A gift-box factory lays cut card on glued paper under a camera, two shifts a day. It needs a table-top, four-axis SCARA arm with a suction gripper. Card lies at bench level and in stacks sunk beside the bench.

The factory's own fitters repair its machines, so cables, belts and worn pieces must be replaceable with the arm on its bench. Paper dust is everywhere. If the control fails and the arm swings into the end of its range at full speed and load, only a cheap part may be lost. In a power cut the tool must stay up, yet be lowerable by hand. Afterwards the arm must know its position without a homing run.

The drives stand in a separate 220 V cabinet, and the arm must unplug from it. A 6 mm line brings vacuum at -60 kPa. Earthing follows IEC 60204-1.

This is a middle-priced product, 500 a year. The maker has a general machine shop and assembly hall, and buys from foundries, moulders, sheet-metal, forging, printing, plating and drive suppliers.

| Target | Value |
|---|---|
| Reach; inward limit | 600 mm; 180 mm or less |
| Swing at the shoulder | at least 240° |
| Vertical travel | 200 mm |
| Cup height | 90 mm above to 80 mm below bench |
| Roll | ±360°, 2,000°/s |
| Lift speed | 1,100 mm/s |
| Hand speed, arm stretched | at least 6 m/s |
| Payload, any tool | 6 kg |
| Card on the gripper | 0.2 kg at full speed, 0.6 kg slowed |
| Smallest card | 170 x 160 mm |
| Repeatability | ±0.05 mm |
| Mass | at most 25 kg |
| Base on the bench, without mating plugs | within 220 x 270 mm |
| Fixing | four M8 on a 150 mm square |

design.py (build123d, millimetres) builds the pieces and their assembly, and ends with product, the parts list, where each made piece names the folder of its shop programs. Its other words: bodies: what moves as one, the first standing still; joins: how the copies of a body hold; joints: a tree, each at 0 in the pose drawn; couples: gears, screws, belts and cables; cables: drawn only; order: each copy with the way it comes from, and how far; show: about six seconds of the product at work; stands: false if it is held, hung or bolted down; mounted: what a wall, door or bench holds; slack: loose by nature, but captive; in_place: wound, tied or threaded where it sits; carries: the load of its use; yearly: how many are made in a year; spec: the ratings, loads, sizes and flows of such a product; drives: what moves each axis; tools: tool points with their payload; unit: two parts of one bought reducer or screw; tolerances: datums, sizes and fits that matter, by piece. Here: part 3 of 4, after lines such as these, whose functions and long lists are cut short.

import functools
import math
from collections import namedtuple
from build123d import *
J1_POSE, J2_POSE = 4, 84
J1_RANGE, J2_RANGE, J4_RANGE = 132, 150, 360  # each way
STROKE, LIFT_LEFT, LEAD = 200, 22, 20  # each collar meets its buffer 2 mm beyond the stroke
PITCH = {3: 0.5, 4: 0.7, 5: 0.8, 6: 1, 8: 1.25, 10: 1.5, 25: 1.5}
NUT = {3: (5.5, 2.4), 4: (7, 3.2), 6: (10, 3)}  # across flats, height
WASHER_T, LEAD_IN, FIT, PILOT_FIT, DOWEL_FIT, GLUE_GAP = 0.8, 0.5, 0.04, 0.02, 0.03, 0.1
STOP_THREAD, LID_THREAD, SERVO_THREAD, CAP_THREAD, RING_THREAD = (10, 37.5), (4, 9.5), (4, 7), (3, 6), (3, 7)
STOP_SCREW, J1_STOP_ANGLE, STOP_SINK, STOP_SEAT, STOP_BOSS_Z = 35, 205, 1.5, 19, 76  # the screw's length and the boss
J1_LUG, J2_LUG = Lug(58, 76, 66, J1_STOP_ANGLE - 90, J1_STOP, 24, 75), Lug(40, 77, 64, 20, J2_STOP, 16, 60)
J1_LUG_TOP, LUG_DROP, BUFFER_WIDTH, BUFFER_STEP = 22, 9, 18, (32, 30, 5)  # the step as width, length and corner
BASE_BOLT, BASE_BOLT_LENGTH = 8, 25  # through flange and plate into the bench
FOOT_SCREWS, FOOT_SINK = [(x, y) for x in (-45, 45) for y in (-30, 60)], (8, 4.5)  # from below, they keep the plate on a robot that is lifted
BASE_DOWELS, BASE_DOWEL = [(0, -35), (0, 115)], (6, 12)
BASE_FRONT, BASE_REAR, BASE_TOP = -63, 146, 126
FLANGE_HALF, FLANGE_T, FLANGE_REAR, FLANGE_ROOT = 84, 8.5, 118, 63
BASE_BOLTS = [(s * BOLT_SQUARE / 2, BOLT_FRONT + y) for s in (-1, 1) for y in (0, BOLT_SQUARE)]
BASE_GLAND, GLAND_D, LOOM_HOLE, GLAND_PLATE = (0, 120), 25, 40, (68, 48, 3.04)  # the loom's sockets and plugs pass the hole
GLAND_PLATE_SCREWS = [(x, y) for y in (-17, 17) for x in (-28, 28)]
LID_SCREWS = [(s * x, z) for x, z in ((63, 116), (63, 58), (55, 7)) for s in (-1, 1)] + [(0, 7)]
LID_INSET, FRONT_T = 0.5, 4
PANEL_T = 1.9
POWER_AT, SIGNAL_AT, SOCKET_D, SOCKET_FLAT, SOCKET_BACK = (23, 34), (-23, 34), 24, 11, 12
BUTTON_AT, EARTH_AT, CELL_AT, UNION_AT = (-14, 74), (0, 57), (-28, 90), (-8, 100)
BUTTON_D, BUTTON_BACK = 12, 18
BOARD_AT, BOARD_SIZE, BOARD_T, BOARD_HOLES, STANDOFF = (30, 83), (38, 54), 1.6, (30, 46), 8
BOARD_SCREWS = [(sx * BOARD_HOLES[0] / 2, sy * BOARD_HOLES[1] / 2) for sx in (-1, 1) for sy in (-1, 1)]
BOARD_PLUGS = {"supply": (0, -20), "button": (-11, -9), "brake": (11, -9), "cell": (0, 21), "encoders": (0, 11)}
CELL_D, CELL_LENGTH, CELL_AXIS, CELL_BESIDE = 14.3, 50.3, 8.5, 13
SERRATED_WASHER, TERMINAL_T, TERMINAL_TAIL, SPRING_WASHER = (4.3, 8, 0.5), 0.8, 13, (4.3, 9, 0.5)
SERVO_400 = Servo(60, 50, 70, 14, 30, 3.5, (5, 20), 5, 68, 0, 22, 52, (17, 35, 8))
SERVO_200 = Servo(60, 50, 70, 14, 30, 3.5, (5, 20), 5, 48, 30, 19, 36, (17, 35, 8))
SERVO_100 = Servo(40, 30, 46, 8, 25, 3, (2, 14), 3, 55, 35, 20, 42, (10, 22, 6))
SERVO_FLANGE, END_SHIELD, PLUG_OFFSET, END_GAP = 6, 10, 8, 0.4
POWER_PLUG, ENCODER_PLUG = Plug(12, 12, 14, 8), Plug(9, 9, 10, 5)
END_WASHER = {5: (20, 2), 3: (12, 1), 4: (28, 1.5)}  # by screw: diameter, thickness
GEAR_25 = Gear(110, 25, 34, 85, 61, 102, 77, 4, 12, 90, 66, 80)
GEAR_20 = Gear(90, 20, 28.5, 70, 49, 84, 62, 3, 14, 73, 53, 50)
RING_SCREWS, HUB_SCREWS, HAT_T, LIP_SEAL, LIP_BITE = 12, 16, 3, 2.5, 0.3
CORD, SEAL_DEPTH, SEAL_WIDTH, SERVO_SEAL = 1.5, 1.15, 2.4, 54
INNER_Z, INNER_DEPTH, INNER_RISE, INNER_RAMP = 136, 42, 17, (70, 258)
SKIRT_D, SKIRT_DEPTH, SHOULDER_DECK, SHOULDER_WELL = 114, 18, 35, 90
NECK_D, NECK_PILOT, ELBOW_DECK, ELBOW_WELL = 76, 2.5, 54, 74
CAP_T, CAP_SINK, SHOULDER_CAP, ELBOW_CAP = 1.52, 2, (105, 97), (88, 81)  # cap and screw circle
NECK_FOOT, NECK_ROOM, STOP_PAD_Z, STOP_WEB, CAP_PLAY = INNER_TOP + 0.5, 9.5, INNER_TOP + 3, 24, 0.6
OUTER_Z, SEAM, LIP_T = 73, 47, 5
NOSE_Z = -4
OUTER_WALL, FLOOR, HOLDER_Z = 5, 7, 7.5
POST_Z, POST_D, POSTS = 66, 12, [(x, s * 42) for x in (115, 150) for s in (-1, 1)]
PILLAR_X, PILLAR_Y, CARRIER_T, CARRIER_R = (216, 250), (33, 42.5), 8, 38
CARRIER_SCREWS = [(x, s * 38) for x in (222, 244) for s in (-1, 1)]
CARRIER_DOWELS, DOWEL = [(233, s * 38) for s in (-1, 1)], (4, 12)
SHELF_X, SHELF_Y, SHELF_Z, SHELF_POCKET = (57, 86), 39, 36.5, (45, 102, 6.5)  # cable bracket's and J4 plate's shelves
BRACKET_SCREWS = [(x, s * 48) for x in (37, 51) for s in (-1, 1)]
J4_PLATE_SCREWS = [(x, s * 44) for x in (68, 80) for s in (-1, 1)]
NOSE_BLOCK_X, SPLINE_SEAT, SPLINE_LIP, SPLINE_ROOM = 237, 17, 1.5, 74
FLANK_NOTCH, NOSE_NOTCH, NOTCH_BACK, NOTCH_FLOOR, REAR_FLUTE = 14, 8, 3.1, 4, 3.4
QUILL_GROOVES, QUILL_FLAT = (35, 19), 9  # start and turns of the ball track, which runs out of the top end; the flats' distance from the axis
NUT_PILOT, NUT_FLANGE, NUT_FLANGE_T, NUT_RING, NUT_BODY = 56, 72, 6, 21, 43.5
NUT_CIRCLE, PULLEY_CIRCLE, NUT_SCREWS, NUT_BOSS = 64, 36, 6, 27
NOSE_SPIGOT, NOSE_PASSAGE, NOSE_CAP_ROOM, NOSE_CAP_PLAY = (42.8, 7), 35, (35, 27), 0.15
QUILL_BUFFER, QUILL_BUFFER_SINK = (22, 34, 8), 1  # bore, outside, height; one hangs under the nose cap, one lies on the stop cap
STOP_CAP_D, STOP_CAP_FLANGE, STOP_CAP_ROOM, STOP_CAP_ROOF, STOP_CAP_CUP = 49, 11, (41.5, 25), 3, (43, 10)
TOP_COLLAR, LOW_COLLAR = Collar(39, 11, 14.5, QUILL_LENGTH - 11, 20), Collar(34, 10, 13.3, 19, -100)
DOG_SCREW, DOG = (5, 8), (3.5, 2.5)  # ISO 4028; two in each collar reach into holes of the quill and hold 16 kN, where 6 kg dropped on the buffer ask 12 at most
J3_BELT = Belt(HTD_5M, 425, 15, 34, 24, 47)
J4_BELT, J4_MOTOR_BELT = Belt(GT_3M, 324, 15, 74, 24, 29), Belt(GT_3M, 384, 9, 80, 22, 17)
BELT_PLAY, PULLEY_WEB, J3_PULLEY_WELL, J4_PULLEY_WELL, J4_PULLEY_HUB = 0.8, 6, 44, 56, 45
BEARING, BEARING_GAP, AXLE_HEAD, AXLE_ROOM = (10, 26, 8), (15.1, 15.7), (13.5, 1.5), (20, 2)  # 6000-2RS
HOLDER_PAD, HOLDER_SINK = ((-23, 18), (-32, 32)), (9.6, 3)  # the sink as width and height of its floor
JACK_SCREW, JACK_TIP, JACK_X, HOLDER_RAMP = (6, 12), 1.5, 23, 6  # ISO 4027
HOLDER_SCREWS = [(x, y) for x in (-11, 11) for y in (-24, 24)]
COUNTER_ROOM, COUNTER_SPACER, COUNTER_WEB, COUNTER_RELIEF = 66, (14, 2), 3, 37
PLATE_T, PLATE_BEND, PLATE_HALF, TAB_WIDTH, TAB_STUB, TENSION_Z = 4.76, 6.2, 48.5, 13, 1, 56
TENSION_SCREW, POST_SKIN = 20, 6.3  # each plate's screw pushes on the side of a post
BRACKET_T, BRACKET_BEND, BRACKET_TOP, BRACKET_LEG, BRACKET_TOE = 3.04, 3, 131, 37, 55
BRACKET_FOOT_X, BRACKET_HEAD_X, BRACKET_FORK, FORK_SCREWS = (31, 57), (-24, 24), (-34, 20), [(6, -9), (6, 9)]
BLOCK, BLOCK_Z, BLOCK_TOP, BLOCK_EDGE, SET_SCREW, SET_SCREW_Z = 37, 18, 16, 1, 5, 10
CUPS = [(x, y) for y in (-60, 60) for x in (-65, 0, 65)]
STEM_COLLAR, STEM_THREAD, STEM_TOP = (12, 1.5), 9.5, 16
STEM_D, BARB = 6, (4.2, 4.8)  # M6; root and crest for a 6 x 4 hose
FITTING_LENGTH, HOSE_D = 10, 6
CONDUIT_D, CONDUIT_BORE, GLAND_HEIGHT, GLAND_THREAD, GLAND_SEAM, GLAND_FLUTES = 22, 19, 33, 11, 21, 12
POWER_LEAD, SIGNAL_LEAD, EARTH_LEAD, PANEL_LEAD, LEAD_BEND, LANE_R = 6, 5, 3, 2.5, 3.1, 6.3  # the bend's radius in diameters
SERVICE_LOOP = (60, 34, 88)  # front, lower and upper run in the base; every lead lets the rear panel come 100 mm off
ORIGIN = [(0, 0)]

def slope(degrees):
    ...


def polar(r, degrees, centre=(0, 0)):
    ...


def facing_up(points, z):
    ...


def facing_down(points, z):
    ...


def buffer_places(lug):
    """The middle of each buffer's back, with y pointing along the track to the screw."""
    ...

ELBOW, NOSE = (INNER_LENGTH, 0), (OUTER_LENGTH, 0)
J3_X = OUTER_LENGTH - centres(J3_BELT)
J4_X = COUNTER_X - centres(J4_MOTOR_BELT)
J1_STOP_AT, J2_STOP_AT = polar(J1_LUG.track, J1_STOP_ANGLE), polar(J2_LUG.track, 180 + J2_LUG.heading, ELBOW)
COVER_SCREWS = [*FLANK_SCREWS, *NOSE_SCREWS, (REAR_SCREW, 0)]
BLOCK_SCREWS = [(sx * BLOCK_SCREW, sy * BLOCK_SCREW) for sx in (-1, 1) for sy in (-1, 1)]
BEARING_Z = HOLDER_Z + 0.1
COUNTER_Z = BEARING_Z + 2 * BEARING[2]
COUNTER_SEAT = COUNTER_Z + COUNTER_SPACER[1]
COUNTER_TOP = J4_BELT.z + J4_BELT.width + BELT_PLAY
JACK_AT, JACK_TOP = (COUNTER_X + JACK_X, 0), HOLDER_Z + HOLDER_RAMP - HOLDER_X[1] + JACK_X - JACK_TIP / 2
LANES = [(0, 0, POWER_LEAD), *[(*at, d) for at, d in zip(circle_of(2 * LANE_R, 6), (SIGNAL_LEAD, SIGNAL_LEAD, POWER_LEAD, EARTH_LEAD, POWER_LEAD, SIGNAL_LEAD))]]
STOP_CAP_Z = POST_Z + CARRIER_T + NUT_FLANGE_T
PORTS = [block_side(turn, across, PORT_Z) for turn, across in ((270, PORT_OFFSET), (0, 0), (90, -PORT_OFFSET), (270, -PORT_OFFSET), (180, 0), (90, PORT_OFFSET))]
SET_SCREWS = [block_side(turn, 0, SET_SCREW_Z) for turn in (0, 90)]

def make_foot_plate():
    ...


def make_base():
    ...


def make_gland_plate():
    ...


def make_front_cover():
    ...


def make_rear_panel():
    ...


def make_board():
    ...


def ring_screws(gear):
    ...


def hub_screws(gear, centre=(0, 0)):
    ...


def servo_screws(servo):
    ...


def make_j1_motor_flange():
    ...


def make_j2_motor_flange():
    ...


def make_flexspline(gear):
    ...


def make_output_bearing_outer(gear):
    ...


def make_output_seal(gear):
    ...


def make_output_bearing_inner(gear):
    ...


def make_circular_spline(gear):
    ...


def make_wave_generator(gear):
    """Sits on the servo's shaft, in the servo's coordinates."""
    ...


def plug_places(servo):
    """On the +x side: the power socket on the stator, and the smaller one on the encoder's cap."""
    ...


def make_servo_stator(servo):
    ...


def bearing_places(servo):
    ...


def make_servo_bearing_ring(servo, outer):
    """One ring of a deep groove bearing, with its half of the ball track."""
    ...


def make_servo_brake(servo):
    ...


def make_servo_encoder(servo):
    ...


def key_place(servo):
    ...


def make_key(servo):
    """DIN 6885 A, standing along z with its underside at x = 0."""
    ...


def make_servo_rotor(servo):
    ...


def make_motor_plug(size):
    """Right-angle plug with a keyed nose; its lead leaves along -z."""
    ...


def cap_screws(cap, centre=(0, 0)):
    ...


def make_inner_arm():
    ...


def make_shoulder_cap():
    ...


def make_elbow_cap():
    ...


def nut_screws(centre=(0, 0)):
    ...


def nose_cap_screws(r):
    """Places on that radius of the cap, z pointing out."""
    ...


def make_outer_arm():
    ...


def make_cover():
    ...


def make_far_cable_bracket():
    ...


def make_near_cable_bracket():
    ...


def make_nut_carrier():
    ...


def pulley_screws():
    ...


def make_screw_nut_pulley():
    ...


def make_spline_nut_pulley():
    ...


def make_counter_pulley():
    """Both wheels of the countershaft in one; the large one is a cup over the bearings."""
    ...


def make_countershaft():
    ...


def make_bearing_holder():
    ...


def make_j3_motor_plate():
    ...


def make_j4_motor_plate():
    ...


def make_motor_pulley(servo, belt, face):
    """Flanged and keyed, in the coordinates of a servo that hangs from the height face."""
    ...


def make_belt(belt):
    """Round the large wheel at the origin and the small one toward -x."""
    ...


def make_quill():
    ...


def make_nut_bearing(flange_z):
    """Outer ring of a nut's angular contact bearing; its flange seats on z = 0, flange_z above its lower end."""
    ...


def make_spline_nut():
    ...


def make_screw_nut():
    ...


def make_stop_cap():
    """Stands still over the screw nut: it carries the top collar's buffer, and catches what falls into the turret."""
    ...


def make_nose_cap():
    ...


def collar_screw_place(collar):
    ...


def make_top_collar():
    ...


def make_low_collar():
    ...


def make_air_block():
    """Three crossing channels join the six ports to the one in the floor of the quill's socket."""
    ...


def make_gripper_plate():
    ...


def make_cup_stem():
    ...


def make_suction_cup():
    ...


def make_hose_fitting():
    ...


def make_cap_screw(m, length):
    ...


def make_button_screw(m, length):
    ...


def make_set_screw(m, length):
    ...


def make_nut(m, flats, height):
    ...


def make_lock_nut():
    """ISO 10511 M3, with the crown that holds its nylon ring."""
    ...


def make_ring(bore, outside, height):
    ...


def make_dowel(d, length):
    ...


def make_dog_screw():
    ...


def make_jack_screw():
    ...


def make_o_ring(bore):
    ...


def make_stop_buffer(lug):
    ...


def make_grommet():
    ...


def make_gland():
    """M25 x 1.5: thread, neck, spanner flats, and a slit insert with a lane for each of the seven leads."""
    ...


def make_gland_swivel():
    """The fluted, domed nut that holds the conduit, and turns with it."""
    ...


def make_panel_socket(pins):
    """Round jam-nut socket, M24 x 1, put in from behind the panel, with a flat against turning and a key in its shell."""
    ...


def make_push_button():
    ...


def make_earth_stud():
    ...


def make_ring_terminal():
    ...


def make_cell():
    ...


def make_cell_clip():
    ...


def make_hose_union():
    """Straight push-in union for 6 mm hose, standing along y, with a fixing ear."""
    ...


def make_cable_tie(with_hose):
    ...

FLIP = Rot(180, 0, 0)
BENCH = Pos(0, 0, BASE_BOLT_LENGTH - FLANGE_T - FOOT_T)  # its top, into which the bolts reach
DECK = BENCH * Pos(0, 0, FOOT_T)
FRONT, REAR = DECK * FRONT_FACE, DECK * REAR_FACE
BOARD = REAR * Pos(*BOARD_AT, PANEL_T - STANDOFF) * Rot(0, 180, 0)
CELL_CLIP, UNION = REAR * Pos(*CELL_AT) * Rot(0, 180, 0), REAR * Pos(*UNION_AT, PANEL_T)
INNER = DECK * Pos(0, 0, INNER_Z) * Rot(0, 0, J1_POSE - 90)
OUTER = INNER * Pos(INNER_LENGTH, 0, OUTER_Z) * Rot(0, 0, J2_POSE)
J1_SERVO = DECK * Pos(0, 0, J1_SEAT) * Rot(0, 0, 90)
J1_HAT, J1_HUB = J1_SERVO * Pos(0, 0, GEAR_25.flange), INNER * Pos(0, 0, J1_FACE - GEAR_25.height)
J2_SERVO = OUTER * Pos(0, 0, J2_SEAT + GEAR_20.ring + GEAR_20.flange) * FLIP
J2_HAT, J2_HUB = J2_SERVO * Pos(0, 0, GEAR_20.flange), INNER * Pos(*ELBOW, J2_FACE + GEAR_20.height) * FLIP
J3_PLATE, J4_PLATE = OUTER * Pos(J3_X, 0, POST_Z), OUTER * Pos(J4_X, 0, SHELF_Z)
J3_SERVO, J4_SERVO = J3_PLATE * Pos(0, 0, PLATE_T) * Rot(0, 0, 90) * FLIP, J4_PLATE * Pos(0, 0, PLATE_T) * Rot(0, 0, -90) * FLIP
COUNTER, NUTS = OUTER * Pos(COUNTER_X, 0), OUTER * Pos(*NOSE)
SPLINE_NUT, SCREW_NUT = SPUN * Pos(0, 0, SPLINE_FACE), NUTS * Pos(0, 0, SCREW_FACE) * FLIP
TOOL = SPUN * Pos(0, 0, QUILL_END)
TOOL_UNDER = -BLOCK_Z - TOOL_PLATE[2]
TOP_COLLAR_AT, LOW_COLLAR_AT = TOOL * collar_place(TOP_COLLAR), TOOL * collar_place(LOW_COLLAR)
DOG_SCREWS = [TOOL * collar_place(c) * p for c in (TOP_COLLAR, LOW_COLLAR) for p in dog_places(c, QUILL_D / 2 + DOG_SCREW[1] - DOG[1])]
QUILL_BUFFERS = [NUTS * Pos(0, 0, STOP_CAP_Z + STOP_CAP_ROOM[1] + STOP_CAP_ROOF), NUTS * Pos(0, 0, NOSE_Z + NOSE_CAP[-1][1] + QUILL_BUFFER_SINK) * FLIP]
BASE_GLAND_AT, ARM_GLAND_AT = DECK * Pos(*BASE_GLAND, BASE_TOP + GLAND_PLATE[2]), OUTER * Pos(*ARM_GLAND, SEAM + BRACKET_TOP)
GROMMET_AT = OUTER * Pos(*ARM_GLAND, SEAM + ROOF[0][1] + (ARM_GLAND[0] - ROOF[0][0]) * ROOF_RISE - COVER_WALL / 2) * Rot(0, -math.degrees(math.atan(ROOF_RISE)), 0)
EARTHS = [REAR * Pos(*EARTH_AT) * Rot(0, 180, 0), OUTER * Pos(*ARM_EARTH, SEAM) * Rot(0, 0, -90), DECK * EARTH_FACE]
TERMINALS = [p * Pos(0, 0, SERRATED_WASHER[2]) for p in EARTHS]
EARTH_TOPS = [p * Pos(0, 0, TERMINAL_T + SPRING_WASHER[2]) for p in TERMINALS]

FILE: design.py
SERVOS = [(J1_SERVO, SERVO_400), (J2_SERVO, SERVO_400), (J3_SERVO, SERVO_200), (J4_SERVO, SERVO_100)]
J3_TENSION = J3_PLATE * Pos(POSTS[1][0] - J3_X - POST_SKIN - TENSION_SCREW, POSTS[1][1], TENSION_Z - POST_Z) * Rot(0, -90, 0)
J4_TENSION = J4_PLATE * Pos(POSTS[0][0] - J4_X - POST_SKIN - TENSION_SCREW, POSTS[0][1], TENSION_Z - SHELF_Z) * Rot(0, -90, 0)
STOPS = [DECK * Pos(*J1_STOP_AT, BASE_TOP - STOP_SINK), INNER * Pos(*J2_STOP_AT, STOP_PAD_Z)]
SLOTTED = [OUTER * p for p in facing_up(POSTS, POST_Z + PLATE_T) + facing_up(J4_PLATE_SCREWS, SHELF_Z + PLATE_T)]
HOLDER_SLOTTED = [COUNTER * p for p in facing_down(HOLDER_SCREWS, HOLDER_SINK[1])]

# The conduit's arch and the vacuum hose's loop: body, point over the bench, heading
ARCH = [("base", (-79, 100, 452), (-0.26, -0.12, 1)), ("base", (-99, 2, 622), (0.15, -1, 0.3)), ("inner arm", (-43, -216, 572), (0.28, -1, -0.61)), ("inner arm", (-11, -314, 490), (0.3, -0.47, -1))]
ARCH_PLACES = [BENCH * Location(Plane(point, Vector(1, 0, 0).project_to_plane(Plane((0, 0, 0), z_dir=way)), way)) for _, point, way in ARCH]
LOOP = [("base", (-96, 72, 488), (0.7, -1, 1)), ("base", (-61, 21, 563), (0.05, -0.7, 1)), ("base", (-91, -28, 645), (-1, -0.85, 0.8)), ("inner arm", (-118, -153, 679), (0.2, -1, -0.05)), ("inner arm", (-22, -258, 661), (1, -0.8, -0.3)), ("outer arm", (185, -327, 609), (1, -0.1, -0.27))]

if __name__ == "__main__":
    servo = {name: {s: make(s) for s in (SERVO_400, SERVO_200, SERVO_100)} for name, make in (("stator", make_servo_stator), ("rotor", make_servo_rotor), ("encoder", make_servo_encoder), ("key", make_key))}
    outer_ring, inner_ring = ({s: make_servo_bearing_ring(s, outer) for s in servo["key"]} for outer in (True, False))
    end_washer = {m: make_ring(m + 0.3, *size) for m, size in END_WASHER.items()}
    shaft_ends = [place * Pos(0, 0, s.reach + END_GAP) for place, s in SERVOS]
    cap, button, sunk = make_cap_screw, make_button_screw, SEAL_DEPTH - CORD / 2
    washer, dowel, base_dowel, quill_buffer = make_ring(4.3, 9, WASHER_T), make_dowel(*DOWEL), make_dowel(*BASE_DOWEL), make_ring(*QUILL_BUFFER)
    plug, encoder_plug, dog_screw = make_motor_plug(POWER_PLUG), make_motor_plug(ENCODER_PLUG), make_dog_screw()
    gland, swivel, gland_nut = make_gland(), make_gland_swivel(), make_nut(GLAND_D, 30, 4)
    bearing_inner, bearing_outer = make_ring(BEARING[0], BEARING_GAP[0], BEARING[2]), make_ring(BEARING_GAP[1], *BEARING[1:])
    standoff, jam_nut, stem_nut, set_screw = make_ring(3, 4.2, STANDOFF), make_nut(SOCKET_D, 28, 4), make_nut(STEM_D, *NUT[STEM_D]), make_set_screw(SET_SCREW, 8)
    stem, cup, fitting = make_cup_stem(), make_suction_cup(), make_hose_fitting()
    assembly = Compound(children=[
        BENCH * make_foot_plate(),  # Foot plate-1
        *[DECK * p * base_dowel for p in facing_up(BASE_DOWELS, -BASE_DOWEL[1] / 2)],  # Base dowel
        DECK * make_base(),  # Base-1
        *[BENCH * p * cap(4, 10) for p in facing_down(FOOT_SCREWS, FOOT_SINK[1])],  # Foot plate screw, thread lock
        *[DECK * p * cap(BASE_BOLT, BASE_BOLT_LENGTH) for p in facing_up(BASE_BOLTS, FLANGE_T)],  # Bench bolt
        FRONT * make_front_cover(),  # Front cover-1
        *[FRONT * p * button(4, 10) for p in facing_up(LID_SCREWS, FRONT_T)],  # Front cover screw
        REAR * make_rear_panel(),  # Rear panel-1
        *[REAR * p * button(4, 10) for p in facing_up(LID_SCREWS, PANEL_T)],  # Rear panel screw
        REAR * Pos(*POWER_AT) * make_panel_socket(19),  # Power socket-1
        REAR * Pos(*SIGNAL_AT) * make_panel_socket(24),  # Encoder socket-1
        *[REAR * p * jam_nut for p in facing_up([POWER_AT, SIGNAL_AT], PANEL_T)],  # Socket nut
        REAR * Pos(*BUTTON_AT, PANEL_T) * make_push_button(),  # Brake release button-1
        REAR * Pos(*BUTTON_AT) * FLIP * make_nut(BUTTON_D, 14, 2.5),  # Button nut-1
        REAR * Pos(*EARTH_AT, PANEL_T) * FLIP * make_earth_stud(),  # Earth stud-1
        *[p * make_ring(*SERRATED_WASHER) for p in EARTHS],  # Serrated washer
        *[p * make_ring_terminal() for p in TERMINALS],  # Earth terminal
        *[p * Pos(0, 0, TERMINAL_T) * make_ring(*SPRING_WASHER) for p in TERMINALS],  # Spring washer
        EARTH_TOPS[0] * make_nut(4, *NUT[4]),  # Earth nut-1
        *[p * button(4, 10) for p in EARTH_TOPS[1:]],  # Earth screw
        *[BOARD * p * standoff for p in facing_up(BOARD_SCREWS, -STANDOFF)],  # Board standoff
        BOARD * make_board(),  # Battery and brake board-1
        *[BOARD * p * button(3, 6) for p in facing_up(BOARD_SCREWS, BOARD_T)],  # Board screw
        CELL_CLIP * make_cell_clip(),  # Cell clip-1
        REAR * Pos(*CELL_AT, PANEL_T) * button(3, 10),  # Cell clip screw-1
        CELL_CLIP * Pos(CELL_BESIDE, -CELL_LENGTH / 2 - 8, CELL_AXIS) * Rot(-90, 0, 0) * make_cell(),  # Encoder backup cell-1
        UNION * make_hose_union(),  # Hose union-1
        UNION * Pos(0, 0, 4) * button(3, 10),  # Hose union screw-1
        *[p * make_lock_nut() for p in (CELL_CLIP * Pos(0, 0, 3), REAR * Pos(*UNION_AT) * FLIP)],  # Panel lock nut
        DECK * Pos(*BASE_GLAND, BASE_TOP) * make_gland_plate(),  # Gland plate-1
        *[BASE_GLAND_AT * p * button(4, 10) for p in facing_up(GLAND_PLATE_SCREWS, 0)],  # Gland plate screw
        *[p * gland for p in (BASE_GLAND_AT, ARM_GLAND_AT)],  # Conduit gland
        *[p * swivel for p in (BASE_GLAND_AT, ARM_GLAND_AT)],  # Gland swivel
        *[p * Pos(0, 0, -wall) * FLIP * gland_nut for p, wall in ((BASE_GLAND_AT, GLAND_PLATE[2]), (ARM_GLAND_AT, 2 * BRACKET_T))],  # Gland nut
        GROMMET_AT * make_grommet(),  # Grommet-1
        ARCH_PLACES[0] * make_cable_tie(True),  # Hose tie-1
        ARCH_PLACES[1] * make_cable_tie(False),  # Conduit tie-1
        *[p * servo["stator"][s] for p, s in SERVOS[:2]],  # Arm servo stator
        *[p * servo["rotor"][s] for p, s in SERVOS[:2]],  # Arm servo rotor
        *[p * servo["encoder"][s] for p, s in SERVOS[:2]],  # Arm servo encoder
        *[p * q * outer_ring[s] for p, s in SERVOS[:2] for q in bearing_places(s)],  # Arm servo bearing outer ring
        *[p * q * inner_ring[s] for p, s in SERVOS[:2] for q in bearing_places(s)],  # Arm servo bearing inner ring
        J3_SERVO * servo["stator"][SERVO_200],  # J3 servo stator-1
        J3_SERVO * servo["rotor"][SERVO_200],  # J3 servo rotor-1
        J3_SERVO * make_servo_brake(SERVO_200),  # J3 servo brake-1
        J3_SERVO * servo["encoder"][SERVO_200],  # J3 servo encoder-1
        *[J3_SERVO * q * outer_ring[SERVO_200] for q in bearing_places(SERVO_200)],  # J3 servo bearing outer ring
        *[J3_SERVO * q * inner_ring[SERVO_200] for q in bearing_places(SERVO_200)],  # J3 servo bearing inner ring
        J4_SERVO * servo["stator"][SERVO_100],  # J4 servo stator-1
        J4_SERVO * servo["rotor"][SERVO_100],  # J4 servo rotor-1
        J4_SERVO * make_servo_brake(SERVO_100),  # J4 servo brake-1
        J4_SERVO * servo["encoder"][SERVO_100],  # J4 servo encoder-1
        *[J4_SERVO * q * outer_ring[SERVO_100] for q in bearing_places(SERVO_100)],  # J4 servo bearing outer ring
        *[J4_SERVO * q * inner_ring[SERVO_100] for q in bearing_places(SERVO_100)],  # J4 servo bearing inner ring
        *[p * plug_places(s)[0] * plug for p, s in SERVOS],  # Motor plug
        *[p * plug_places(s)[1] * encoder_plug for p, s in SERVOS],  # Encoder plug
        *[p * q * cap(4, 12) for p, s in SERVOS[:2] for q in facing_down(servo_screws(s), -SERVO_FLANGE)],  # Servo screw, thread lock
        *[p * q * cap(4, 10) for p, s in SERVOS[2:] for q in facing_down(servo_screws(s), -SERVO_FLANGE)],  # Motor plate screw, thread lock
        *[p * key_place(s) * servo["key"][s] for p, s in SERVOS[:3]],  # Shaft key
        J4_SERVO * key_place(SERVO_100) * servo["key"][SERVO_100],  # J4 shaft key-1
        *[p * end_washer[5] for p in shaft_ends[:3]],  # Shaft end washer
        *[p * Pos(0, 0, END_WASHER[5][1]) * cap(5, 12) for p in shaft_ends[:3]],  # Shaft end screw, thread lock
        shaft_ends[3] * end_washer[3],  # J4 shaft end washer-1
        shaft_ends[3] * Pos(0, 0, END_WASHER[3][1]) * cap(3, 8),  # J4 shaft end screw, thread lock-1
        *[p * Pos(0, 0, sunk) * make_o_ring(SERVO_SEAL) for p, _ in SERVOS[:2]],  # Servo O-ring
        J1_SERVO * make_j1_motor_flange(),  # J1 motor flange-1
        J1_HAT * make_flexspline(GEAR_25),  # J1 flexspline-1
        J1_HAT * make_output_bearing_outer(GEAR_25),  # J1 output bearing outer ring-1
        J1_HAT * make_output_seal(GEAR_25),  # J1 output seal-1
        J1_HUB * make_output_bearing_inner(GEAR_25),  # J1 output bearing inner ring-1
        J1_HUB * make_circular_spline(GEAR_25),  # J1 circular spline-1
        J1_SERVO * make_wave_generator(GEAR_25),  # J1 wave generator-1
        J1_HAT * Pos(0, 0, -sunk) * make_o_ring(GEAR_25.seal_in),  # J1 flange O-ring-1
        J1_HUB * Pos(0, 0, GEAR_25.height - sunk) * make_o_ring(GEAR_25.seal_out),  # J1 hub O-ring-1
        *[J1_HAT * p * cap(4, 45) for p in facing_up(ring_screws(GEAR_25), GEAR_25.ring)],  # J1 ring screw, thread lock
        INNER * make_inner_arm(),  # Inner arm-1
        *[INNER * p * cap(4, 35) for p in facing_up(hub_screws(GEAR_25), SHOULDER_DECK)],  # J1 hub screw, thread lock
        INNER * Pos(0, 0, INNER_DEPTH - CAP_SINK) * make_shoulder_cap(),  # Shoulder cap-1
        INNER * Pos(*ELBOW, INNER_RISE + CAP_SINK) * FLIP * make_elbow_cap(),  # Elbow cap-1
        *[INNER * p * button(3, 6) for p in facing_up(cap_screws(SHOULDER_CAP), INNER_DEPTH - CAP_SINK + CAP_T) + facing_down(cap_screws(ELBOW_CAP, ELBOW), INNER_RISE + CAP_SINK - CAP_T)],  # Joint cap screw
        *[INNER * p * make_stop_buffer(J1_LUG) for p in buffer_places(J1_LUG)],  # J1 stop buffer
        *[OUTER * p * make_stop_buffer(J2_LUG) for p in buffer_places(J2_LUG)],  # J2 stop buffer
        *[p * cap(STOP_THREAD[0], STOP_SCREW) for p in STOPS],  # Stop screw, thread lock
        OUTER * make_outer_arm(),  # Outer arm-1
        J2_SERVO * make_j2_motor_flange(),  # J2 motor flange-1
        J2_HAT * make_flexspline(GEAR_20),  # J2 flexspline-1
        J2_HAT * make_output_bearing_outer(GEAR_20),  # J2 output bearing outer ring-1
        J2_HAT * make_output_seal(GEAR_20),  # J2 output seal-1
        J2_HUB * make_output_bearing_inner(GEAR_20),  # J2 output bearing inner ring-1
        J2_HUB * make_circular_spline(GEAR_20),  # J2 circular spline-1
        J2_SERVO * make_wave_generator(GEAR_20),  # J2 wave generator-1
        J2_HAT * Pos(0, 0, -sunk) * make_o_ring(GEAR_20.seal_in),  # J2 flange O-ring-1
        J2_HUB * Pos(0, 0, GEAR_20.height - sunk) * make_o_ring(GEAR_20.seal_out),  # J2 hub O-ring-1
        *[J2_SERVO * p * cap(3, 40) for p in facing_down(ring_screws(GEAR_20), 0)],  # J2 ring screw, thread lock
        *[INNER * p * cap(3, 40) for p in facing_down(hub_screws(GEAR_20, ELBOW), ELBOW_DECK)],  # J2 hub screw, thread lock
        NUTS * Pos(0, 0, SPLINE_SEAT) * make_nut_bearing(NUT_RING - NUT_FLANGE_T),  # Spline nut bearing-1
        SPLINE_NUT * make_spline_nut(),  # Spline nut-1

        SPLINE_NUT * make_spline_nut_pulley(),  # Spline nut pulley-1
        NUTS * Pos(0, 0, POST_Z) * make_nut_carrier(),  # Nut carrier-1
        NUTS * Pos(0, 0, POST_Z + CARRIER_T) * make_nut_bearing(CARRIER_T),  # Screw nut bearing-1
        SCREW_NUT * make_screw_nut(),  # Ball screw nut-1
        SCREW_NUT * make_screw_nut_pulley(),  # Screw nut pulley-1
        NUTS * Pos(0, 0, STOP_CAP_Z) * make_stop_cap(),  # Stop cap-1
        *[NUTS * p * cap(4, 25) for p in facing_up(nut_screws(), STOP_CAP_Z + STOP_CAP_FLANGE)],  # Stop cap screw, thread lock
        *[NUTS * p * cap(4, 12) for p in facing_up(nut_screws(), SPLINE_SEAT + NUT_FLANGE_T)],  # Nut flange screw, thread lock
        *[nut * p * cap(4, 12) for nut in (SPLINE_NUT, SCREW_NUT) for p in facing_up(pulley_screws(), PULLEY_WEB)],  # Pulley screw, thread lock
        *[OUTER * p * dowel for p in facing_up(CARRIER_DOWELS, POST_Z - DOWEL[1] / 2)],  # Carrier dowel
        *[OUTER * p * cap(4, 16) for p in facing_up(CARRIER_SCREWS, POST_Z + CARRIER_T)],  # Carrier screw
        COUNTER * Pos(0, 0, HOLDER_Z) * make_bearing_holder(),  # Bearing holder-1
        *[COUNTER * Pos(0, 0, BEARING_Z + k * BEARING[2]) * bearing_outer for k in (0, 1)],  # Countershaft bearing outer ring
        *[COUNTER * Pos(0, 0, BEARING_Z + k * BEARING[2]) * bearing_inner for k in (0, 1)],  # Countershaft bearing inner ring
        COUNTER * Pos(0, 0, BEARING_Z) * make_countershaft(),  # Countershaft-1
        COUNTER * Pos(0, 0, COUNTER_Z) * make_ring(BEARING[0] + 0.1, *COUNTER_SPACER),  # Countershaft spacer-1
        COUNTER * Pos(0, 0, COUNTER_SEAT) * make_counter_pulley(),  # Counter pulley-1
        COUNTER * Pos(0, 0, COUNTER_TOP) * end_washer[4],  # Belt flange washer-1
        COUNTER * Pos(0, 0, COUNTER_TOP + END_WASHER[4][1]) * cap(4, 12),  # Countershaft screw, thread lock-1
        J3_PLATE * make_j3_motor_plate(),  # J3 motor plate-1
        J4_PLATE * make_j4_motor_plate(),  # J4 motor plate-1
        J3_SERVO * make_motor_pulley(SERVO_200, J3_BELT, POST_Z + PLATE_T),  # J3 motor pulley-1
        J4_SERVO * make_motor_pulley(SERVO_100, J4_MOTOR_BELT, SHELF_Z + PLATE_T),  # J4 motor pulley-1
        *[p * washer for p in SLOTTED + HOLDER_SLOTTED],  # Slot washer
        *[p * Pos(0, 0, WASHER_T) * cap(4, 12) for p in SLOTTED],  # Slot screw
        *[p * Pos(0, 0, WASHER_T) * button(4, 12) for p in HOLDER_SLOTTED],  # Holder screw
        *[p * cap(4, TENSION_SCREW) for p in (J3_TENSION, J4_TENSION)],  # Tension screw, thread lock
        OUTER * Pos(*JACK_AT, JACK_TOP - JACK_SCREW[1]) * FLIP * make_jack_screw(),  # Holder jack screw, thread lock-1
        NUTS * Pos(0, 0, J3_BELT.z + BELT_PLAY / 2) * make_belt(J3_BELT),  # J3 belt-1
        NUTS * Pos(0, 0, J4_BELT.z + BELT_PLAY / 2) * make_belt(J4_BELT),  # J4 belt-1
        COUNTER * Pos(0, 0, J4_MOTOR_BELT.z + BELT_PLAY / 2) * make_belt(J4_MOTOR_BELT),  # J4 motor belt-1
        OUTER * Pos(0, 0, SEAM) * make_far_cable_bracket(),  # Far cable bracket-1
        OUTER * Pos(0, 0, SEAM) * make_near_cable_bracket(),  # Near cable bracket-1
        *[OUTER * p * button(4, 10) for p in facing_up(BRACKET_SCREWS, SEAM + BRACKET_T)],  # Bracket screw, thread lock
        *[OUTER * p * button(4, 6) for p in facing_up(FORK_SCREWS, SEAM + BRACKET_TOP)],  # Fork screw, thread lock
        OUTER * Pos(0, 0, SEAM) * make_cover(),  # Cover-1
        *[OUTER * p * cap(3, 8) for p in facing_up(COVER_SCREWS, SEAM + NOTCH_FLOOR)],  # Cover screw
        NUTS * Pos(0, 0, NOSE_Z) * make_nose_cap(),  # Nose cap-1
        *[NUTS * Pos(0, 0, NOSE_Z) * p * make_set_screw(3, 5) for p in nose_cap_screws(NOSE_SPIGOT[0] / 2 + 5)],  # Nose cap screw, thread lock
        TOOL * make_quill(),  # Quill-1
        TOP_COLLAR_AT * make_top_collar(),  # Top collar-1
        LOW_COLLAR_AT * make_low_collar(),  # Low collar-1
        *[p * dog_screw for p in DOG_SCREWS],  # Dog screw, thread lock
        *[p * quill_buffer for p in QUILL_BUFFERS],  # Quill buffer
        *[p * collar_screw_place(c) * cap(4, 12) for p, c in ((TOP_COLLAR_AT, TOP_COLLAR), (LOW_COLLAR_AT, LOW_COLLAR))],  # Collar screw
        TOOL * make_air_block(),  # Air block-1
        *[TOOL * p * Pos(0, 0, QUILL_FLAT + 8 - BLOCK / 2) * set_screw for p in SET_SCREWS],  # Tool set screw, thread lock
        *[TOOL * p * fitting for p in (*PORTS, Location())],  # Hose fitting
        TOOL * Pos(0, 0, TOOL_UNDER) * make_gripper_plate(),  # Gripper plate-1
        *[TOOL * p * cap(3, 12) for p in facing_down(BLOCK_SCREWS, TOOL_UNDER)],  # Gripper plate screw, thread lock
        *[TOOL * p * stem for p in facing_up(CUPS, TOOL_UNDER)],  # Cup stem
        *[TOOL * p * stem_nut for p in facing_up(CUPS, -BLOCK_Z)],  # Stem nut, thread lock
        *[TOOL * p * cup for p in facing_up(CUPS, TOOL_UNDER)],  # Suction cup
    ])


def each(name, last, first=1):
    return [f"{name}-{k}" for k in range(first, last + 1)]


def one(*names):
    return [f"{name}-1" for name in names]


def spot(frame, *point):
    return [round(v, 3) for v in (frame * Pos(*point or (0, 0, 0))).position]


def heading(frame, *way):
    return [round(v, 6) for v in ((frame * Pos(*way)).position - frame.position).normalized()]


def stop(body, frame, point, way):
    return [body, spot(frame, *point), heading(frame, *way)]


def cable(d, finish, *stops):
    return {"d": d, "finish": finish, "through": list(stops)}


def put(copies, way=None, travel=0):
    return {"put": copies, "from": way, "travel": travel} if way else {"put": copies}


def group(name, *steps):
    return {"group": name, "steps": list(steps)}


def made(folder, material, finish):
    return {"folder": folder, "material": material, "finish": finish}


def unit(name, finish, material, grams, threads=()):
    return {"bought": name, "finish": finish, "material": material, "grams": grams, **({"threads": list(threads)} if threads else {})}


def black(name):
    return {"bought": name, "finish": "blackened steel"}


def thread(d, points, z0, z1, male=False, pitch=None):
    return [{"male": male, "d": d, "pitch": pitch or PITCH[d], "from": [x, y, z0], "to": [x, y, z1]} for x, y in points]


def servo_pieces(prefix, name, servo, stator, rotor, encoder, bearing):
    return {
        f"{prefix} stator": unit(name, "#2b2d30 paint", "aluminium A380", stator),
        f"{prefix} rotor": unit(name, "steel", "steel C45", rotor, thread(servo.end_screw, ORIGIN, servo.reach, servo.reach - 2.6 * servo.end_screw)),
        f"{prefix} encoder": unit(name, "#8c1f1a plastic", "PBT-GF30", encoder),
        f"{prefix} bearing outer ring": unit(name, "steel", "bearing steel 100Cr6", 0.6 * bearing),
        f"{prefix} bearing inner ring": unit(name, "steel", "bearing steel 100Cr6", 0.4 * bearing),
    }


def servo_case(name, k=1):
    return [f"{name} stator-{k}", f"{name} encoder-{k}", *each(f"{name} bearing outer ring", 2 * k, 2 * k - 1)]


def servo_shaft(name, k=1):
    return [f"{name} rotor-{k}", *each(f"{name} bearing inner ring", 2 * k, 2 * k - 1)]


def gear_pieces(joint, size, gear, grams):
    name = f"strain wave reducer size {size}, {gear.ratio}:1, hat type, with Oldham coupling and sealed crossed roller bearing"
    parts = ("flexspline", "output bearing outer ring", "output bearing inner ring", "circular spline", "wave generator")
    holes = thread(gear.screw, hub_screws(gear), gear.ring, gear.ring - 3.5 * gear.screw)
    steel = {f"{joint} {part}": unit(name, "steel", "alloy steel 42CrMo4", g, holes if "inner" in part else ()) for part, g in zip(parts, grams)}
    return {**steel, f"{joint} output seal": unit(name, "black rubber", "rubber NBR", 1)}


def gear_body(joint):
    return one(*[f"{joint} {part}" for part in ("flexspline", "output bearing outer ring", "output bearing inner ring", "output seal", "circular spline")])


def fit(at, size="H7", position=None, ra=1.6):
    return {"at": list(at), "size": size, "ra": ra, **({"position": position} if position else {})}


def level(at, place=0.05):
    return {"at": list(at), "place": place}


def located(at, zone=0.025):
    return {"at": list(at), "position": zone}


def toleranced(datums, *features):
    return {"general": "ISO 2768-mK", "datums": [list(at) for at in datums], "features": list(features)}


def laid(body, frame, d, *corners):
    """Stops along the straights between the corners, and round the bends that join them."""
    points, r = [Vector(p) for p in corners], LEAD_BEND * d
    stops = [(points[0], points[1] - points[0])]
    for before, corner, after in zip(points, points[1:], points[2:]):
        into, out = (corner - before).normalized(), (after - corner).normalized()
        turn, axis = into.get_angle(out), Axis((0, 0, 0), into.cross(out))
        inward, steps = into.rotate(axis, 90) * r, math.ceil(turn / 25)
        centre = corner - into * r * slope(turn / 2) + inward
        stops += [(centre - inward.rotate(axis, turn * k / steps), into.rotate(axis, turn * k / steps)) for k in range(steps + 1)]
    return [stop(body, frame, point, way) for point, way in (*stops, (points[-1], points[-1] - points[-2]))]


def seen_from(frame, place, *point):
    return spot(frame.inverse() * place, *point)


def through_conduit(x, y):
    """From the top of the base's gland to the top of the arm's, in that lane."""
    arch = [stop(body, place, (x, y, 0), UP) for (body, _, _), place in zip(ARCH, ARCH_PLACES)]
    return [stop("base", BASE_GLAND_AT, (x, y, GLAND_HEIGHT), UP), *arch, stop("outer arm", ARM_GLAND_AT, (x, -y, GLAND_HEIGHT), DOWN)]


def plug_end(frame, index, side, level):
    """The corner on that level, and the lead's end in the plug: side 0 is a servo's power plug, 1 its encoder's."""
    (place, servo), size = SERVOS[index], (POWER_PLUG, ENCODER_PLUG)[side]
    x, y, z = seen_from(frame, place * plug_places(servo)[side], size.depth / 2, 0, -size.length / 2)
    return (x, y, level), (x, y, z)


def socket_end(at, angle, r=5.4):
    """Where a lead leaves the back of a socket, as seen from the front."""
    x, z = polar(r, angle)
    return seen_from(DECK, REAR, at[0] - x, at[1] + z, -SOCKET_BACK)


def out_to(end, y):
    """A lead's end at the rear panel, and its first corner straight ahead."""
    return end, (end[0], y, end[2])


def board_end(name):
    return seen_from(DECK, BOARD, *BOARD_PLUGS[name], BOARD_T)


def terminal_end(frame, k, run):
    """The corner that far behind an earth terminal, and the lead's end in its barrel."""
    return [seen_from(frame, TERMINALS[k], 0, -TERMINAL_TAIL - back, 2) for back in (run, 0)]


def loom_lead(lane, finish, start, drop, *inside):
    """From a socket round the service loop and through both glands; in the outer arm it drops to that level and follows the corners."""
    (x, y, d), (front, low, high) = LANES[lane], SERVICE_LOOP
    rise, fall = seen_from(DECK, BASE_GLAND_AT, x, y, -GLAND_THREAD), seen_from(OUTER, ARM_GLAND_AT, x, -y, -GLAND_THREAD)
    loop = laid("base", DECK, POWER_LEAD, *out_to(start, 124), (x, front + y, low + y), (x, front + y, high - y), (*rise[:2], high - y), rise)
    return cable(d, finish, *loop, *through_conduit(x, y), *laid("outer arm", OUTER, d, fall, (*fall[:2], drop), *inside))


def base_lead(d, finish, *corners):
    return cable(d, finish, *laid("base", DECK, d, *corners))


def wire(start, name, y):
    """A thin lead from a part on the inside of the rear panel, out to that y and back to the board."""
    return base_lead(PANEL_LEAD, "red plastic", *out_to(start, y), *out_to(board_end(name), y)[::-1])


def branch(port, cup, angle, radius, lift=0):
    """Soft hose from a port to a cup. It arrives at that angle in plan and arches down; with a lift it first rises upright."""
    way, tip = polar(1, angle), TOOL_UNDER + STEM_TOP
    arch = [(2 * radius, lift, UP)] * bool(lift) + [(radius, lift + radius, (*way, 0)), (0, lift, DOWN), (0, STEM_THREAD - STEM_TOP, DOWN)]
    start = [stop("quill", TOOL * port, (0, 0, z), UP) for z in (3.5, FITTING_LENGTH)]
    return cable(HOSE_D, HOSE_BLUE, *start, *[stop("quill", TOOL, (*polar(-back, angle, cup), tip + z), ahead) for back, z, ahead in arch])


UP, DOWN, AHEAD, BEHIND = [0, 0, 1], [0, 0, -1], [0, -1, 0], [0, 1, 0]
GREY, BLUE, HOSE_BLUE, POWER, SIGNAL, EARTH = "#5c6463 paint", "#0e577a paint", "#1040a0 plastic", "#d8641c plastic", "#2f7a3c plastic", "yellow plastic"
CAST, BAR, SHEET = "aluminium A356", "aluminium 6061-T6", "steel DC01"
EARTH_STACK = ("Serrated washer", "Earth terminal", "Spring washer")
SCREW_SPLINE = "ball screw spline 20 mm, lead 20, hollow, with two rotary nuts on angular contact bearings"
J3_MOTOR = "AC servo motor 200 W 220 V, 0.64 N m, 6000 rpm, with 17 bit absolute encoder and 24 V spring brake 1.3 N m"
J4_MOTOR = "AC servo motor 100 W 220 V, 0.32 N m, 6000 rpm, with 17 bit absolute encoder and 24 V spring brake 0.32 N m"
SWIVEL_GLAND = f"swivel conduit gland M25 x 1.5 for {CONDUIT_D} x {CONDUIT_BORE} conduit, with slit insert for seven leads"

product = {
    "name": "SCARA robot arm with suction gripper",
    "yearly": 500,
    "pieces": {
        "Foot plate": made("foot_plate", "mild steel S235", "#3a3c36 paint"),
        "Base": made("base", CAST, GREY),
        "Front cover": made("front_cover", CAST, GREY),
        "Rear panel": made("rear_panel", SHEET, "zinc steel"),
        "Gland plate": made("gland_plate", "mild steel S235", "zinc steel"),
        "Battery and brake board": made("board", "FR4", "green plastic"),
        "J1 motor flange": made("j1_motor_flange", BAR, "aluminium"),
        "J2 motor flange": made("j2_motor_flange", BAR, "aluminium"),
        "Inner arm": made("inner_arm", CAST, GREY),
        "Shoulder cap": made("shoulder_cap", SHEET, GREY),
        "Elbow cap": made("elbow_cap", SHEET, GREY),
        "Outer arm": made("outer_arm", CAST, "#4b5150 paint"),
        "Nut carrier": made("nut_carrier", BAR, "aluminium"),
        "Stop cap": made("stop_cap", BAR, "aluminium"),
        "Screw nut pulley": made("screw_nut_pulley", BAR, "aluminium"),
        "Spline nut pulley": made("spline_nut_pulley", BAR, "aluminium"),
        "Counter pulley": made("counter_pulley", BAR, "aluminium"),
        "Countershaft": made("countershaft", "steel C45", "blackened steel"),
        "Bearing holder": made("bearing_holder", BAR, "aluminium"),
        "J3 motor plate": made("j3_motor_plate", "mild steel S235", "zinc steel"),
        "J4 motor plate": made("j4_motor_plate", "mild steel S235", "zinc steel"),
        "Far cable bracket": made("far_cable_bracket", "mild steel S235", "zinc steel"),
        "Near cable bracket": made("near_cable_bracket", "mild steel S235", "zinc steel"),
        "Cover": made("cover", "ABS", "#0e577a plastic"),
        "Nose cap": made("nose_cap", BAR, BLUE),
        "Top collar": made("top_collar", BAR, "aluminium"),
        "Low collar": made("low_collar", BAR, "aluminium"),
        "Air block": made("air_block", BAR, "aluminium"),
        "Gripper plate": made("gripper_plate", "phenolic laminate", "#b5692f plastic"),
        "Cup stem": made("cup_stem", "brass C360", "brass"),
        **servo_pieces("Arm servo", "AC servo motor 400 W 220 V, 1.27 N m, 6000 rpm, with oil seal and 17 bit absolute encoder", SERVO_400, 770, 310, 100, 35),
        **servo_pieces("J3 servo", J3_MOTOR, SERVO_200, 490, 210, 90, 35),
        "J3 servo brake": unit(J3_MOTOR, "#2b2d30 paint", "mild steel S235", 390),
        **servo_pieces("J4 servo", J4_MOTOR, SERVO_100, 280, 120, 50, 10),
        "J4 servo brake": unit(J4_MOTOR, "#2b2d30 paint", "mild steel S235", 230),
        **gear_pieces("J1", 25, GEAR_25, (120, 440, 390, 140, 240)),
        **gear_pieces("J2", 20, GEAR_20, (80, 250, 230, 100, 150)),
        "Quill": unit(SCREW_SPLINE, "#2a2a2b paint", "bearing steel 100Cr6", 470),
        "Spline nut": unit(SCREW_SPLINE, "steel", "bearing steel 100Cr6", 270, thread(4, pulley_screws(), 0, -8)),
        "Ball screw nut": unit(SCREW_SPLINE, "steel", "bearing steel 100Cr6", 230, thread(4, pulley_screws(), 0, -8)),
        "Spline nut bearing": unit(SCREW_SPLINE, "steel", "bearing steel 100Cr6", 190),
        "Screw nut bearing": unit(SCREW_SPLINE, "steel", "bearing steel 100Cr6", 190),
        "J3 belt": unit("toothed belt HTD 425-5M-15, 5 mm pitch", "black rubber", "rubber CR", 25),
        "J4 belt": unit("toothed belt 324-3GT-15, 3 mm pitch, glass cord", "black rubber", "rubber CR", 13),
        "J4 motor belt": unit("toothed belt 384-3GT-9, 3 mm pitch, glass cord", "black rubber", "rubber CR", 9),
        "J3 motor pulley": unit("flanged pulley HTD 5M, 24 teeth, 14 mm keyed bore", "aluminium", BAR, 50),
        "J4 motor pulley": unit("flanged pulley 3GT, 22 teeth, 8 mm keyed bore", "aluminium", BAR, 12),
        "Countershaft bearing outer ring": {"bought": "BEARING 6000"},
        "Countershaft bearing inner ring": {"bought": "BEARING 6000"},
        "Servo O-ring": {"bought": f"ORING {SERVO_SEAL}x{CORD}"},
        "J1 flange O-ring": {"bought": f"ORING {GEAR_25.seal_in}x{CORD}"},
        "J1 hub O-ring": {"bought": f"ORING {GEAR_25.seal_out}x{CORD}"},
        "J2 flange O-ring": {"bought": f"ORING {GEAR_20.seal_in}x{CORD}"},
        "J2 hub O-ring": {"bought": f"ORING {GEAR_20.seal_out}x{CORD}"},
        "Shaft key": unit("parallel key DIN 6885 A 5 x 5 x 20", "steel", "steel C45", 4),
        "J4 shaft key": unit("parallel key DIN 6885 A 2 x 2 x 14", "steel", "steel C45", 0.4),
        "Shaft end washer": unit("large washer 5.3 x 20 x 2", "zinc steel", "mild steel S235", 5),
        "J4 shaft end washer": unit("large washer 3.3 x 12 x 1", "zinc steel", "mild steel S235", 1),
        "Belt flange washer": unit("large washer 4.3 x 28 x 1.5", "zinc steel", "mild steel S235", 7),
        "Countershaft spacer": unit("spacer ring 10 x 14 x 2, ground", "steel", "steel C45", 1),
        **{f"{joint} stop buffer": unit(f"urethane buffer block {BUFFER_WIDTH} x {LUG_DROP} x {lug.buffer}, Shore D {lug.shore}", "black rubber", "TPU", grams) for joint, lug, grams in (("J1", J1_LUG, 5), ("J2", J2_LUG, 3))},
        "Grommet": unit("rubber grommet 30 mm bore, for a 40 mm hole in a 3 mm wall", "#7d807c rubber", "rubber EPDM", 6),
        "Holder jack screw, thread lock": unit("set screw with cone point ISO 4027 M6 x 12", "blackened steel", "alloy steel 42CrMo4", 1.7, thread(JACK_SCREW[0], ORIGIN, 0, (JACK_SCREW[0] - JACK_TIP) / 2 - JACK_SCREW[1], True)),
        "Quill buffer": unit("urethane buffer ring 22 x 34 x 8, Shore A 90", "#0c4660 rubber", "TPU", 5),
        "Dog screw, thread lock": unit("set screw with dog point ISO 4028 M5 x 8", "blackened steel", "alloy steel 42CrMo4", 0.7, thread(DOG_SCREW[0], ORIGIN, 0, DOG[1] - DOG_SCREW[1], True)),
        "Conduit gland": unit(SWIVEL_GLAND, "chrome", "brass CW617N", 60, thread(GLAND_D, ORIGIN, 0, -GLAND_THREAD, True)),
        "Gland swivel": unit(SWIVEL_GLAND, "chrome", "brass CW617N", 45),
        "Gland nut": unit("gland lock nut M25 x 1.5", "chrome", "brass CW617N", 10, thread(25, ORIGIN, 0, 4)),
        "Hose tie": unit("cable tie 2.5 x 150", "white plastic", "PA6", 1),
        "Conduit tie": unit("cable tie 2.5 x 100", "white plastic", "PA6", 1),
        "Motor plug": unit("keyed right-angle servo plug with latch, 6 poles for motor, earth and brake, 250 V 10 A", "black plastic", "PBT-GF30 V0", 5),
        "Encoder plug": unit("keyed right-angle encoder plug with latch, 7 poles, 30 V 1 A", "black plastic", "PBT-GF30 V0", 2),
        "Power socket": unit("round keyed panel socket M24, 19 pins, 250 V 10 A", "chrome", "zinc", 40, thread(SOCKET_D, ORIGIN, 9, 0, True, 1)),
        "Encoder socket": unit("round keyed panel socket M24, 24 pins, 60 V 3 A", "chrome", "zinc", 40, thread(SOCKET_D, ORIGIN, 9, 0, True, 1)),
        "Socket nut": unit("jam nut M24 x 1", "chrome", "brass C360", 8, thread(SOCKET_D, ORIGIN, 0, 4, False, 1)),
        "Brake release button": unit("momentary push button 12 mm, normally open, 125 V 2 A", "chrome", "brass C360", 7, thread(BUTTON_D, ORIGIN, 0, -13, True, 0.75)),
        "Button nut": unit("jam nut M12 x 0.75", "chrome", "brass C360", 1, thread(BUTTON_D, ORIGIN, 0, 2.5, False, 0.75)),
        "Earth stud": {"bought": "STUD M4x12"},
        "Earth terminal": unit("tinned ring terminal M4 for 1.5 mm2", "zinc steel", "copper", 1),
        "Serrated washer": unit("serrated lock washer DIN 6798 A 4.3", "zinc steel", "spring steel", 0.2),
        "Spring washer": {"bought": "DIN137 M4"},
        "Earth nut": {"bought": "ISO4032 M4"},
        "Panel lock nut": {"bought": "ISO10511 M3"},
        "Board standoff": {"bought": f"STANDOFF M3x{STANDOFF}"},
        "Encoder backup cell": unit("lithium cell ER14505 3.6 V 2.4 Ah, primary, with lead and plug", "#5a3f9c plastic", "stainless steel 304", 18),
        "Cell clip": unit("cell clip for 14 mm", "white plastic", "PA6", 2),
        "Hose union": unit("push-in union 6 mm with fixing ear", "black plastic", "PBT-GF30", 6),
        "Hose fitting": unit("barbed fitting M5 for 6 x 4 hose, with gasket", "chrome", "brass C360", 2, thread(5, ORIGIN, 0, -4, True)),
        "Suction cup": unit("suction cup 20 mm, flat, silicone", "#a9ada8 rubber", "silicone", 2),
        "Stem nut, thread lock": {"bought": "ISO4035 M6", "finish": "brass"},
        "Carrier dowel": {"bought": "ISO2338 4x12"},
        "Base dowel": {"bought": "ISO2338 6x12"},
        "Holder screw": {"bought": "ISO7380 M4x12"},
        "Fork screw, thread lock": {"bought": "ISO7380 M4x6"},
        "Slot washer": {"bought": "ISO7089 M4"},
        "Nose cap screw, thread lock": black("ISO4026 M3x5"),
        "Tool set screw, thread lock": black("ISO4026 M5x8"),
        "Bench bolt": black(f"ISO4762 M{BASE_BOLT}x{BASE_BOLT_LENGTH}"),
        "Stop screw, thread lock": black(f"ISO4762 M10x{STOP_SCREW} class 12.9"),
        "Shaft end screw, thread lock": black("ISO4762 M5x12"),
        "J1 ring screw, thread lock": black("ISO4762 M4x45"),
        "J1 hub screw, thread lock": black("ISO4762 M4x35"),
        "Tension screw, thread lock": black(f"ISO4762 M4x{TENSION_SCREW}"),
        "Stop cap screw, thread lock": black("ISO4762 M4x25"),
        "Carrier screw": black("ISO4762 M4x16"),
        **{name: black("ISO4762 M4x10") for name in ("Motor plate screw, thread lock", "Foot plate screw, thread lock")},
        "Gripper plate screw, thread lock": black("ISO4762 M3x12"),
        **{name: black("ISO4762 M3x40") for name in ("J2 ring screw, thread lock", "J2 hub screw, thread lock")},
        **{name: black("ISO4762 M4x12") for name in ("Servo screw, thread lock", "Nut flange screw, thread lock", "Pulley screw, thread lock", "Countershaft screw, thread lock", "Slot screw", "Collar screw")},
        **{name: {"bought": "ISO4762 M3x8"} for name in ("J4 shaft end screw, thread lock", "Cover screw")},
        **{name: {"bought": "ISO7380 M4x10"} for name in ("Front cover screw", "Rear panel screw", "Gland plate screw", "Bracket screw, thread lock", "Earth screw")},
        **{name: {"bought": "ISO7380 M3x6"} for name in ("Joint cap screw", "Board screw")},
        **{name: {"bought": "ISO7380 M3x10"} for name in ("Cell clip screw", "Hose union screw")},
    },
    "bodies": {
        "base": one("Foot plate", "Base"),
        "J1 rotor": servo_shaft("Arm servo") + one("Shaft key", "J1 wave generator", "Shaft end washer", "Shaft end screw, thread lock"),
        "inner arm": [
            *one("Inner arm", "Shoulder cap", "Elbow cap", "J1 output bearing inner ring", "J1 circular spline", "J1 hub O-ring", "J2 output bearing inner ring", "J2 circular spline", "J2 hub O-ring"),
            *each("J1 hub screw, thread lock", HUB_SCREWS), *each("J2 hub screw, thread lock", HUB_SCREWS), *each("Joint cap screw", 8), *each("J1 stop buffer", 2), "Stop screw, thread lock-2",
        ],
        "outer arm": [
            *one("Outer arm", "Cover", "Nose cap", "J2 motor flange", "J2 flexspline", "J2 output bearing outer ring", "J2 flange O-ring", "Far cable bracket", "Near cable bracket", "Stop cap"),
            *servo_case("Arm servo", 2), *servo_case("J3 servo"), *servo_case("J4 servo"), *one("J3 servo brake", "J4 servo brake", "J3 motor plate", "J4 motor plate", "J3 belt", "J4 belt", "J4 motor belt"),
            *one("Spline nut bearing", "Screw nut bearing", "Nut carrier", "Bearing holder", "J2 output seal", "Holder jack screw, thread lock", "Grommet"), "Conduit gland-2", "Gland nut-2", "Servo O-ring-2",
            "Serrated washer-2", "Earth terminal-2", "Spring washer-2", "Earth screw-1",
            *each("J2 ring screw, thread lock", RING_SCREWS), *each("Servo screw, thread lock", 8, 5), *each("Motor plate screw, thread lock", 8), *each("Motor plug", 4, 2), *each("Encoder plug", 4, 2), *each("Carrier dowel", 2), *each("Carrier screw", 4),
            *each("Nut flange screw, thread lock", NUT_SCREWS), *each("Stop cap screw, thread lock", NUT_SCREWS), *each("J2 stop buffer", 2), *each("Quill buffer", 2), *each("Holder screw", 4), *each("Fork screw, thread lock", 2),
            *each("Countershaft bearing outer ring", 2), *each("Slot washer", 12), *each("Slot screw", 8), *each("Tension screw, thread lock", 2), *each("Bracket screw, thread lock", 4), *each("Cover screw", 5), *each("Nose cap screw, thread lock", 2),
        ],
        "J2 rotor": [*servo_shaft("Arm servo", 2), "Shaft key-2", "J2 wave generator-1", "Shaft end washer-2", "Shaft end screw, thread lock-2"],
        "spline nut": [*one("Spline nut", "Spline nut pulley"), *each("Pulley screw, thread lock", 6)],
        "countershaft": [*one("Countershaft", "Countershaft spacer", "Counter pulley", "Belt flange washer", "Countershaft screw, thread lock"), *each("Countershaft bearing inner ring", 2)],
        "J4 rotor": servo_shaft("J4 servo") + one("J4 shaft key", "J4 motor pulley", "J4 shaft end washer", "J4 shaft end screw, thread lock"),
        "screw nut": [*one("Ball screw nut", "Screw nut pulley"), *each("Pulley screw, thread lock", 12, 7)],
        "J3 rotor": [*servo_shaft("J3 servo"), "Shaft key-3", "J3 motor pulley-1", "Shaft end washer-3", "Shaft end screw, thread lock-3"],
        "quill": [
            *one("Quill", "Top collar", "Low collar", "Air block", "Gripper plate"), *each("Dog screw, thread lock", 4), *each("Collar screw", 2), *each("Tool set screw, thread lock", 2),
            *each("Hose fitting", 7), *each("Gripper plate screw, thread lock", 4), *each("Cup stem", 6), *each("Stem nut, thread lock", 6), *each("Suction cup", 6),
        ],
        "base swivel": ["Gland swivel-1"],
        "arm swivel": ["Gland swivel-2"],
    },
    "joins": [
        *[[copy, "Rear panel-1", "press"] for copy in (*each("Board standoff", 4), "Earth stud-1")],
        ["Encoder backup cell-1", "Cell clip-1", "clamp"],
        *[[f"{plug}-{k + 1}", socket, "press"] for plug, part in (("Motor plug", "stator"), ("Encoder plug", "encoder")) for k, socket in enumerate((*each(f"Arm servo {part}", 2), *one(f"J3 servo {part}", f"J4 servo {part}")))],
        *[[dowel, "Foot plate-1", "press"] for dowel in each("Base dowel", 2)],
        *[[dowel, "Outer arm-1", "press"] for dowel in each("Carrier dowel", 2)],
        *[[ring, "Bearing holder-1", "press"] for ring in each("Countershaft bearing outer ring", 2)],
        ["Top collar-1", "Quill-1", "clamp"],
        ["Low collar-1", "Quill-1", "clamp"],
        *[[buffer, arm, "glue"] for joint, arm in (("J1", "Inner arm-1"), ("J2", "Outer arm-1")) for buffer in each(f"{joint} stop buffer", 2)],
        ["Grommet-1", "Cover-1", "snap"],
        *[[buffer, cap, "glue"] for buffer, cap in zip(each("Quill buffer", 2), one("Stop cap", "Nose cap"))],
        *[[f"Suction cup-{k}", f"Cup stem-{k}", "snap"] for k in range(1, 7)],
    ],
    "joints": [
        {"name": "shoulder", "type": "hinge", "on": "base", "moves": "inner arm", "at": spot(INNER), "axis": UP, "range": [-J1_RANGE - J1_POSE, J1_RANGE - J1_POSE]},
        {"name": "elbow", "type": "hinge", "on": "inner arm", "moves": "outer arm", "at": spot(OUTER), "axis": UP, "range": [-J2_RANGE - J2_POSE, J2_RANGE - J2_POSE]},
        {"name": "roll", "type": "hinge", "on": "outer arm", "moves": "spline nut", "at": spot(SPLINE_NUT), "axis": UP, "range": [-J4_RANGE, J4_RANGE]},
        {"name": "lift", "type": "slide", "on": "spline nut", "moves": "quill", "at": spot(NUTS), "axis": UP, "range": [LIFT_LEFT - STROKE, LIFT_LEFT]},
        {"name": "J1 rotor", "type": "hinge", "on": "base", "moves": "J1 rotor", "at": spot(J1_SERVO), "axis": UP},
        {"name": "J2 rotor", "type": "hinge", "on": "outer arm", "moves": "J2 rotor", "at": spot(J2_SERVO), "axis": UP},
        {"name": "screw nut", "type": "hinge", "on": "outer arm", "moves": "screw nut", "at": spot(SCREW_NUT), "axis": UP},
        {"name": "J3 rotor", "type": "hinge", "on": "outer arm", "moves": "J3 rotor", "at": spot(J3_SERVO), "axis": UP},
        {"name": "countershaft", "type": "hinge", "on": "outer arm", "moves": "countershaft", "at": spot(COUNTER, 0, 0, COUNTER_Z), "axis": UP},
        {"name": "J4 rotor", "type": "hinge", "on": "outer arm", "moves": "J4 rotor", "at": spot(J4_SERVO), "axis": UP},
        {"name": "base swivel", "type": "hinge", "on": "base", "moves": "base swivel", "at": spot(BASE_GLAND_AT, 0, 0, GLAND_SEAM), "axis": UP, "slack": True},
        {"name": "arm swivel", "type": "hinge", "on": "outer arm", "moves": "arm swivel", "at": spot(ARM_GLAND_AT, 0, 0, GLAND_SEAM), "axis": UP, "slack": True},
    ],
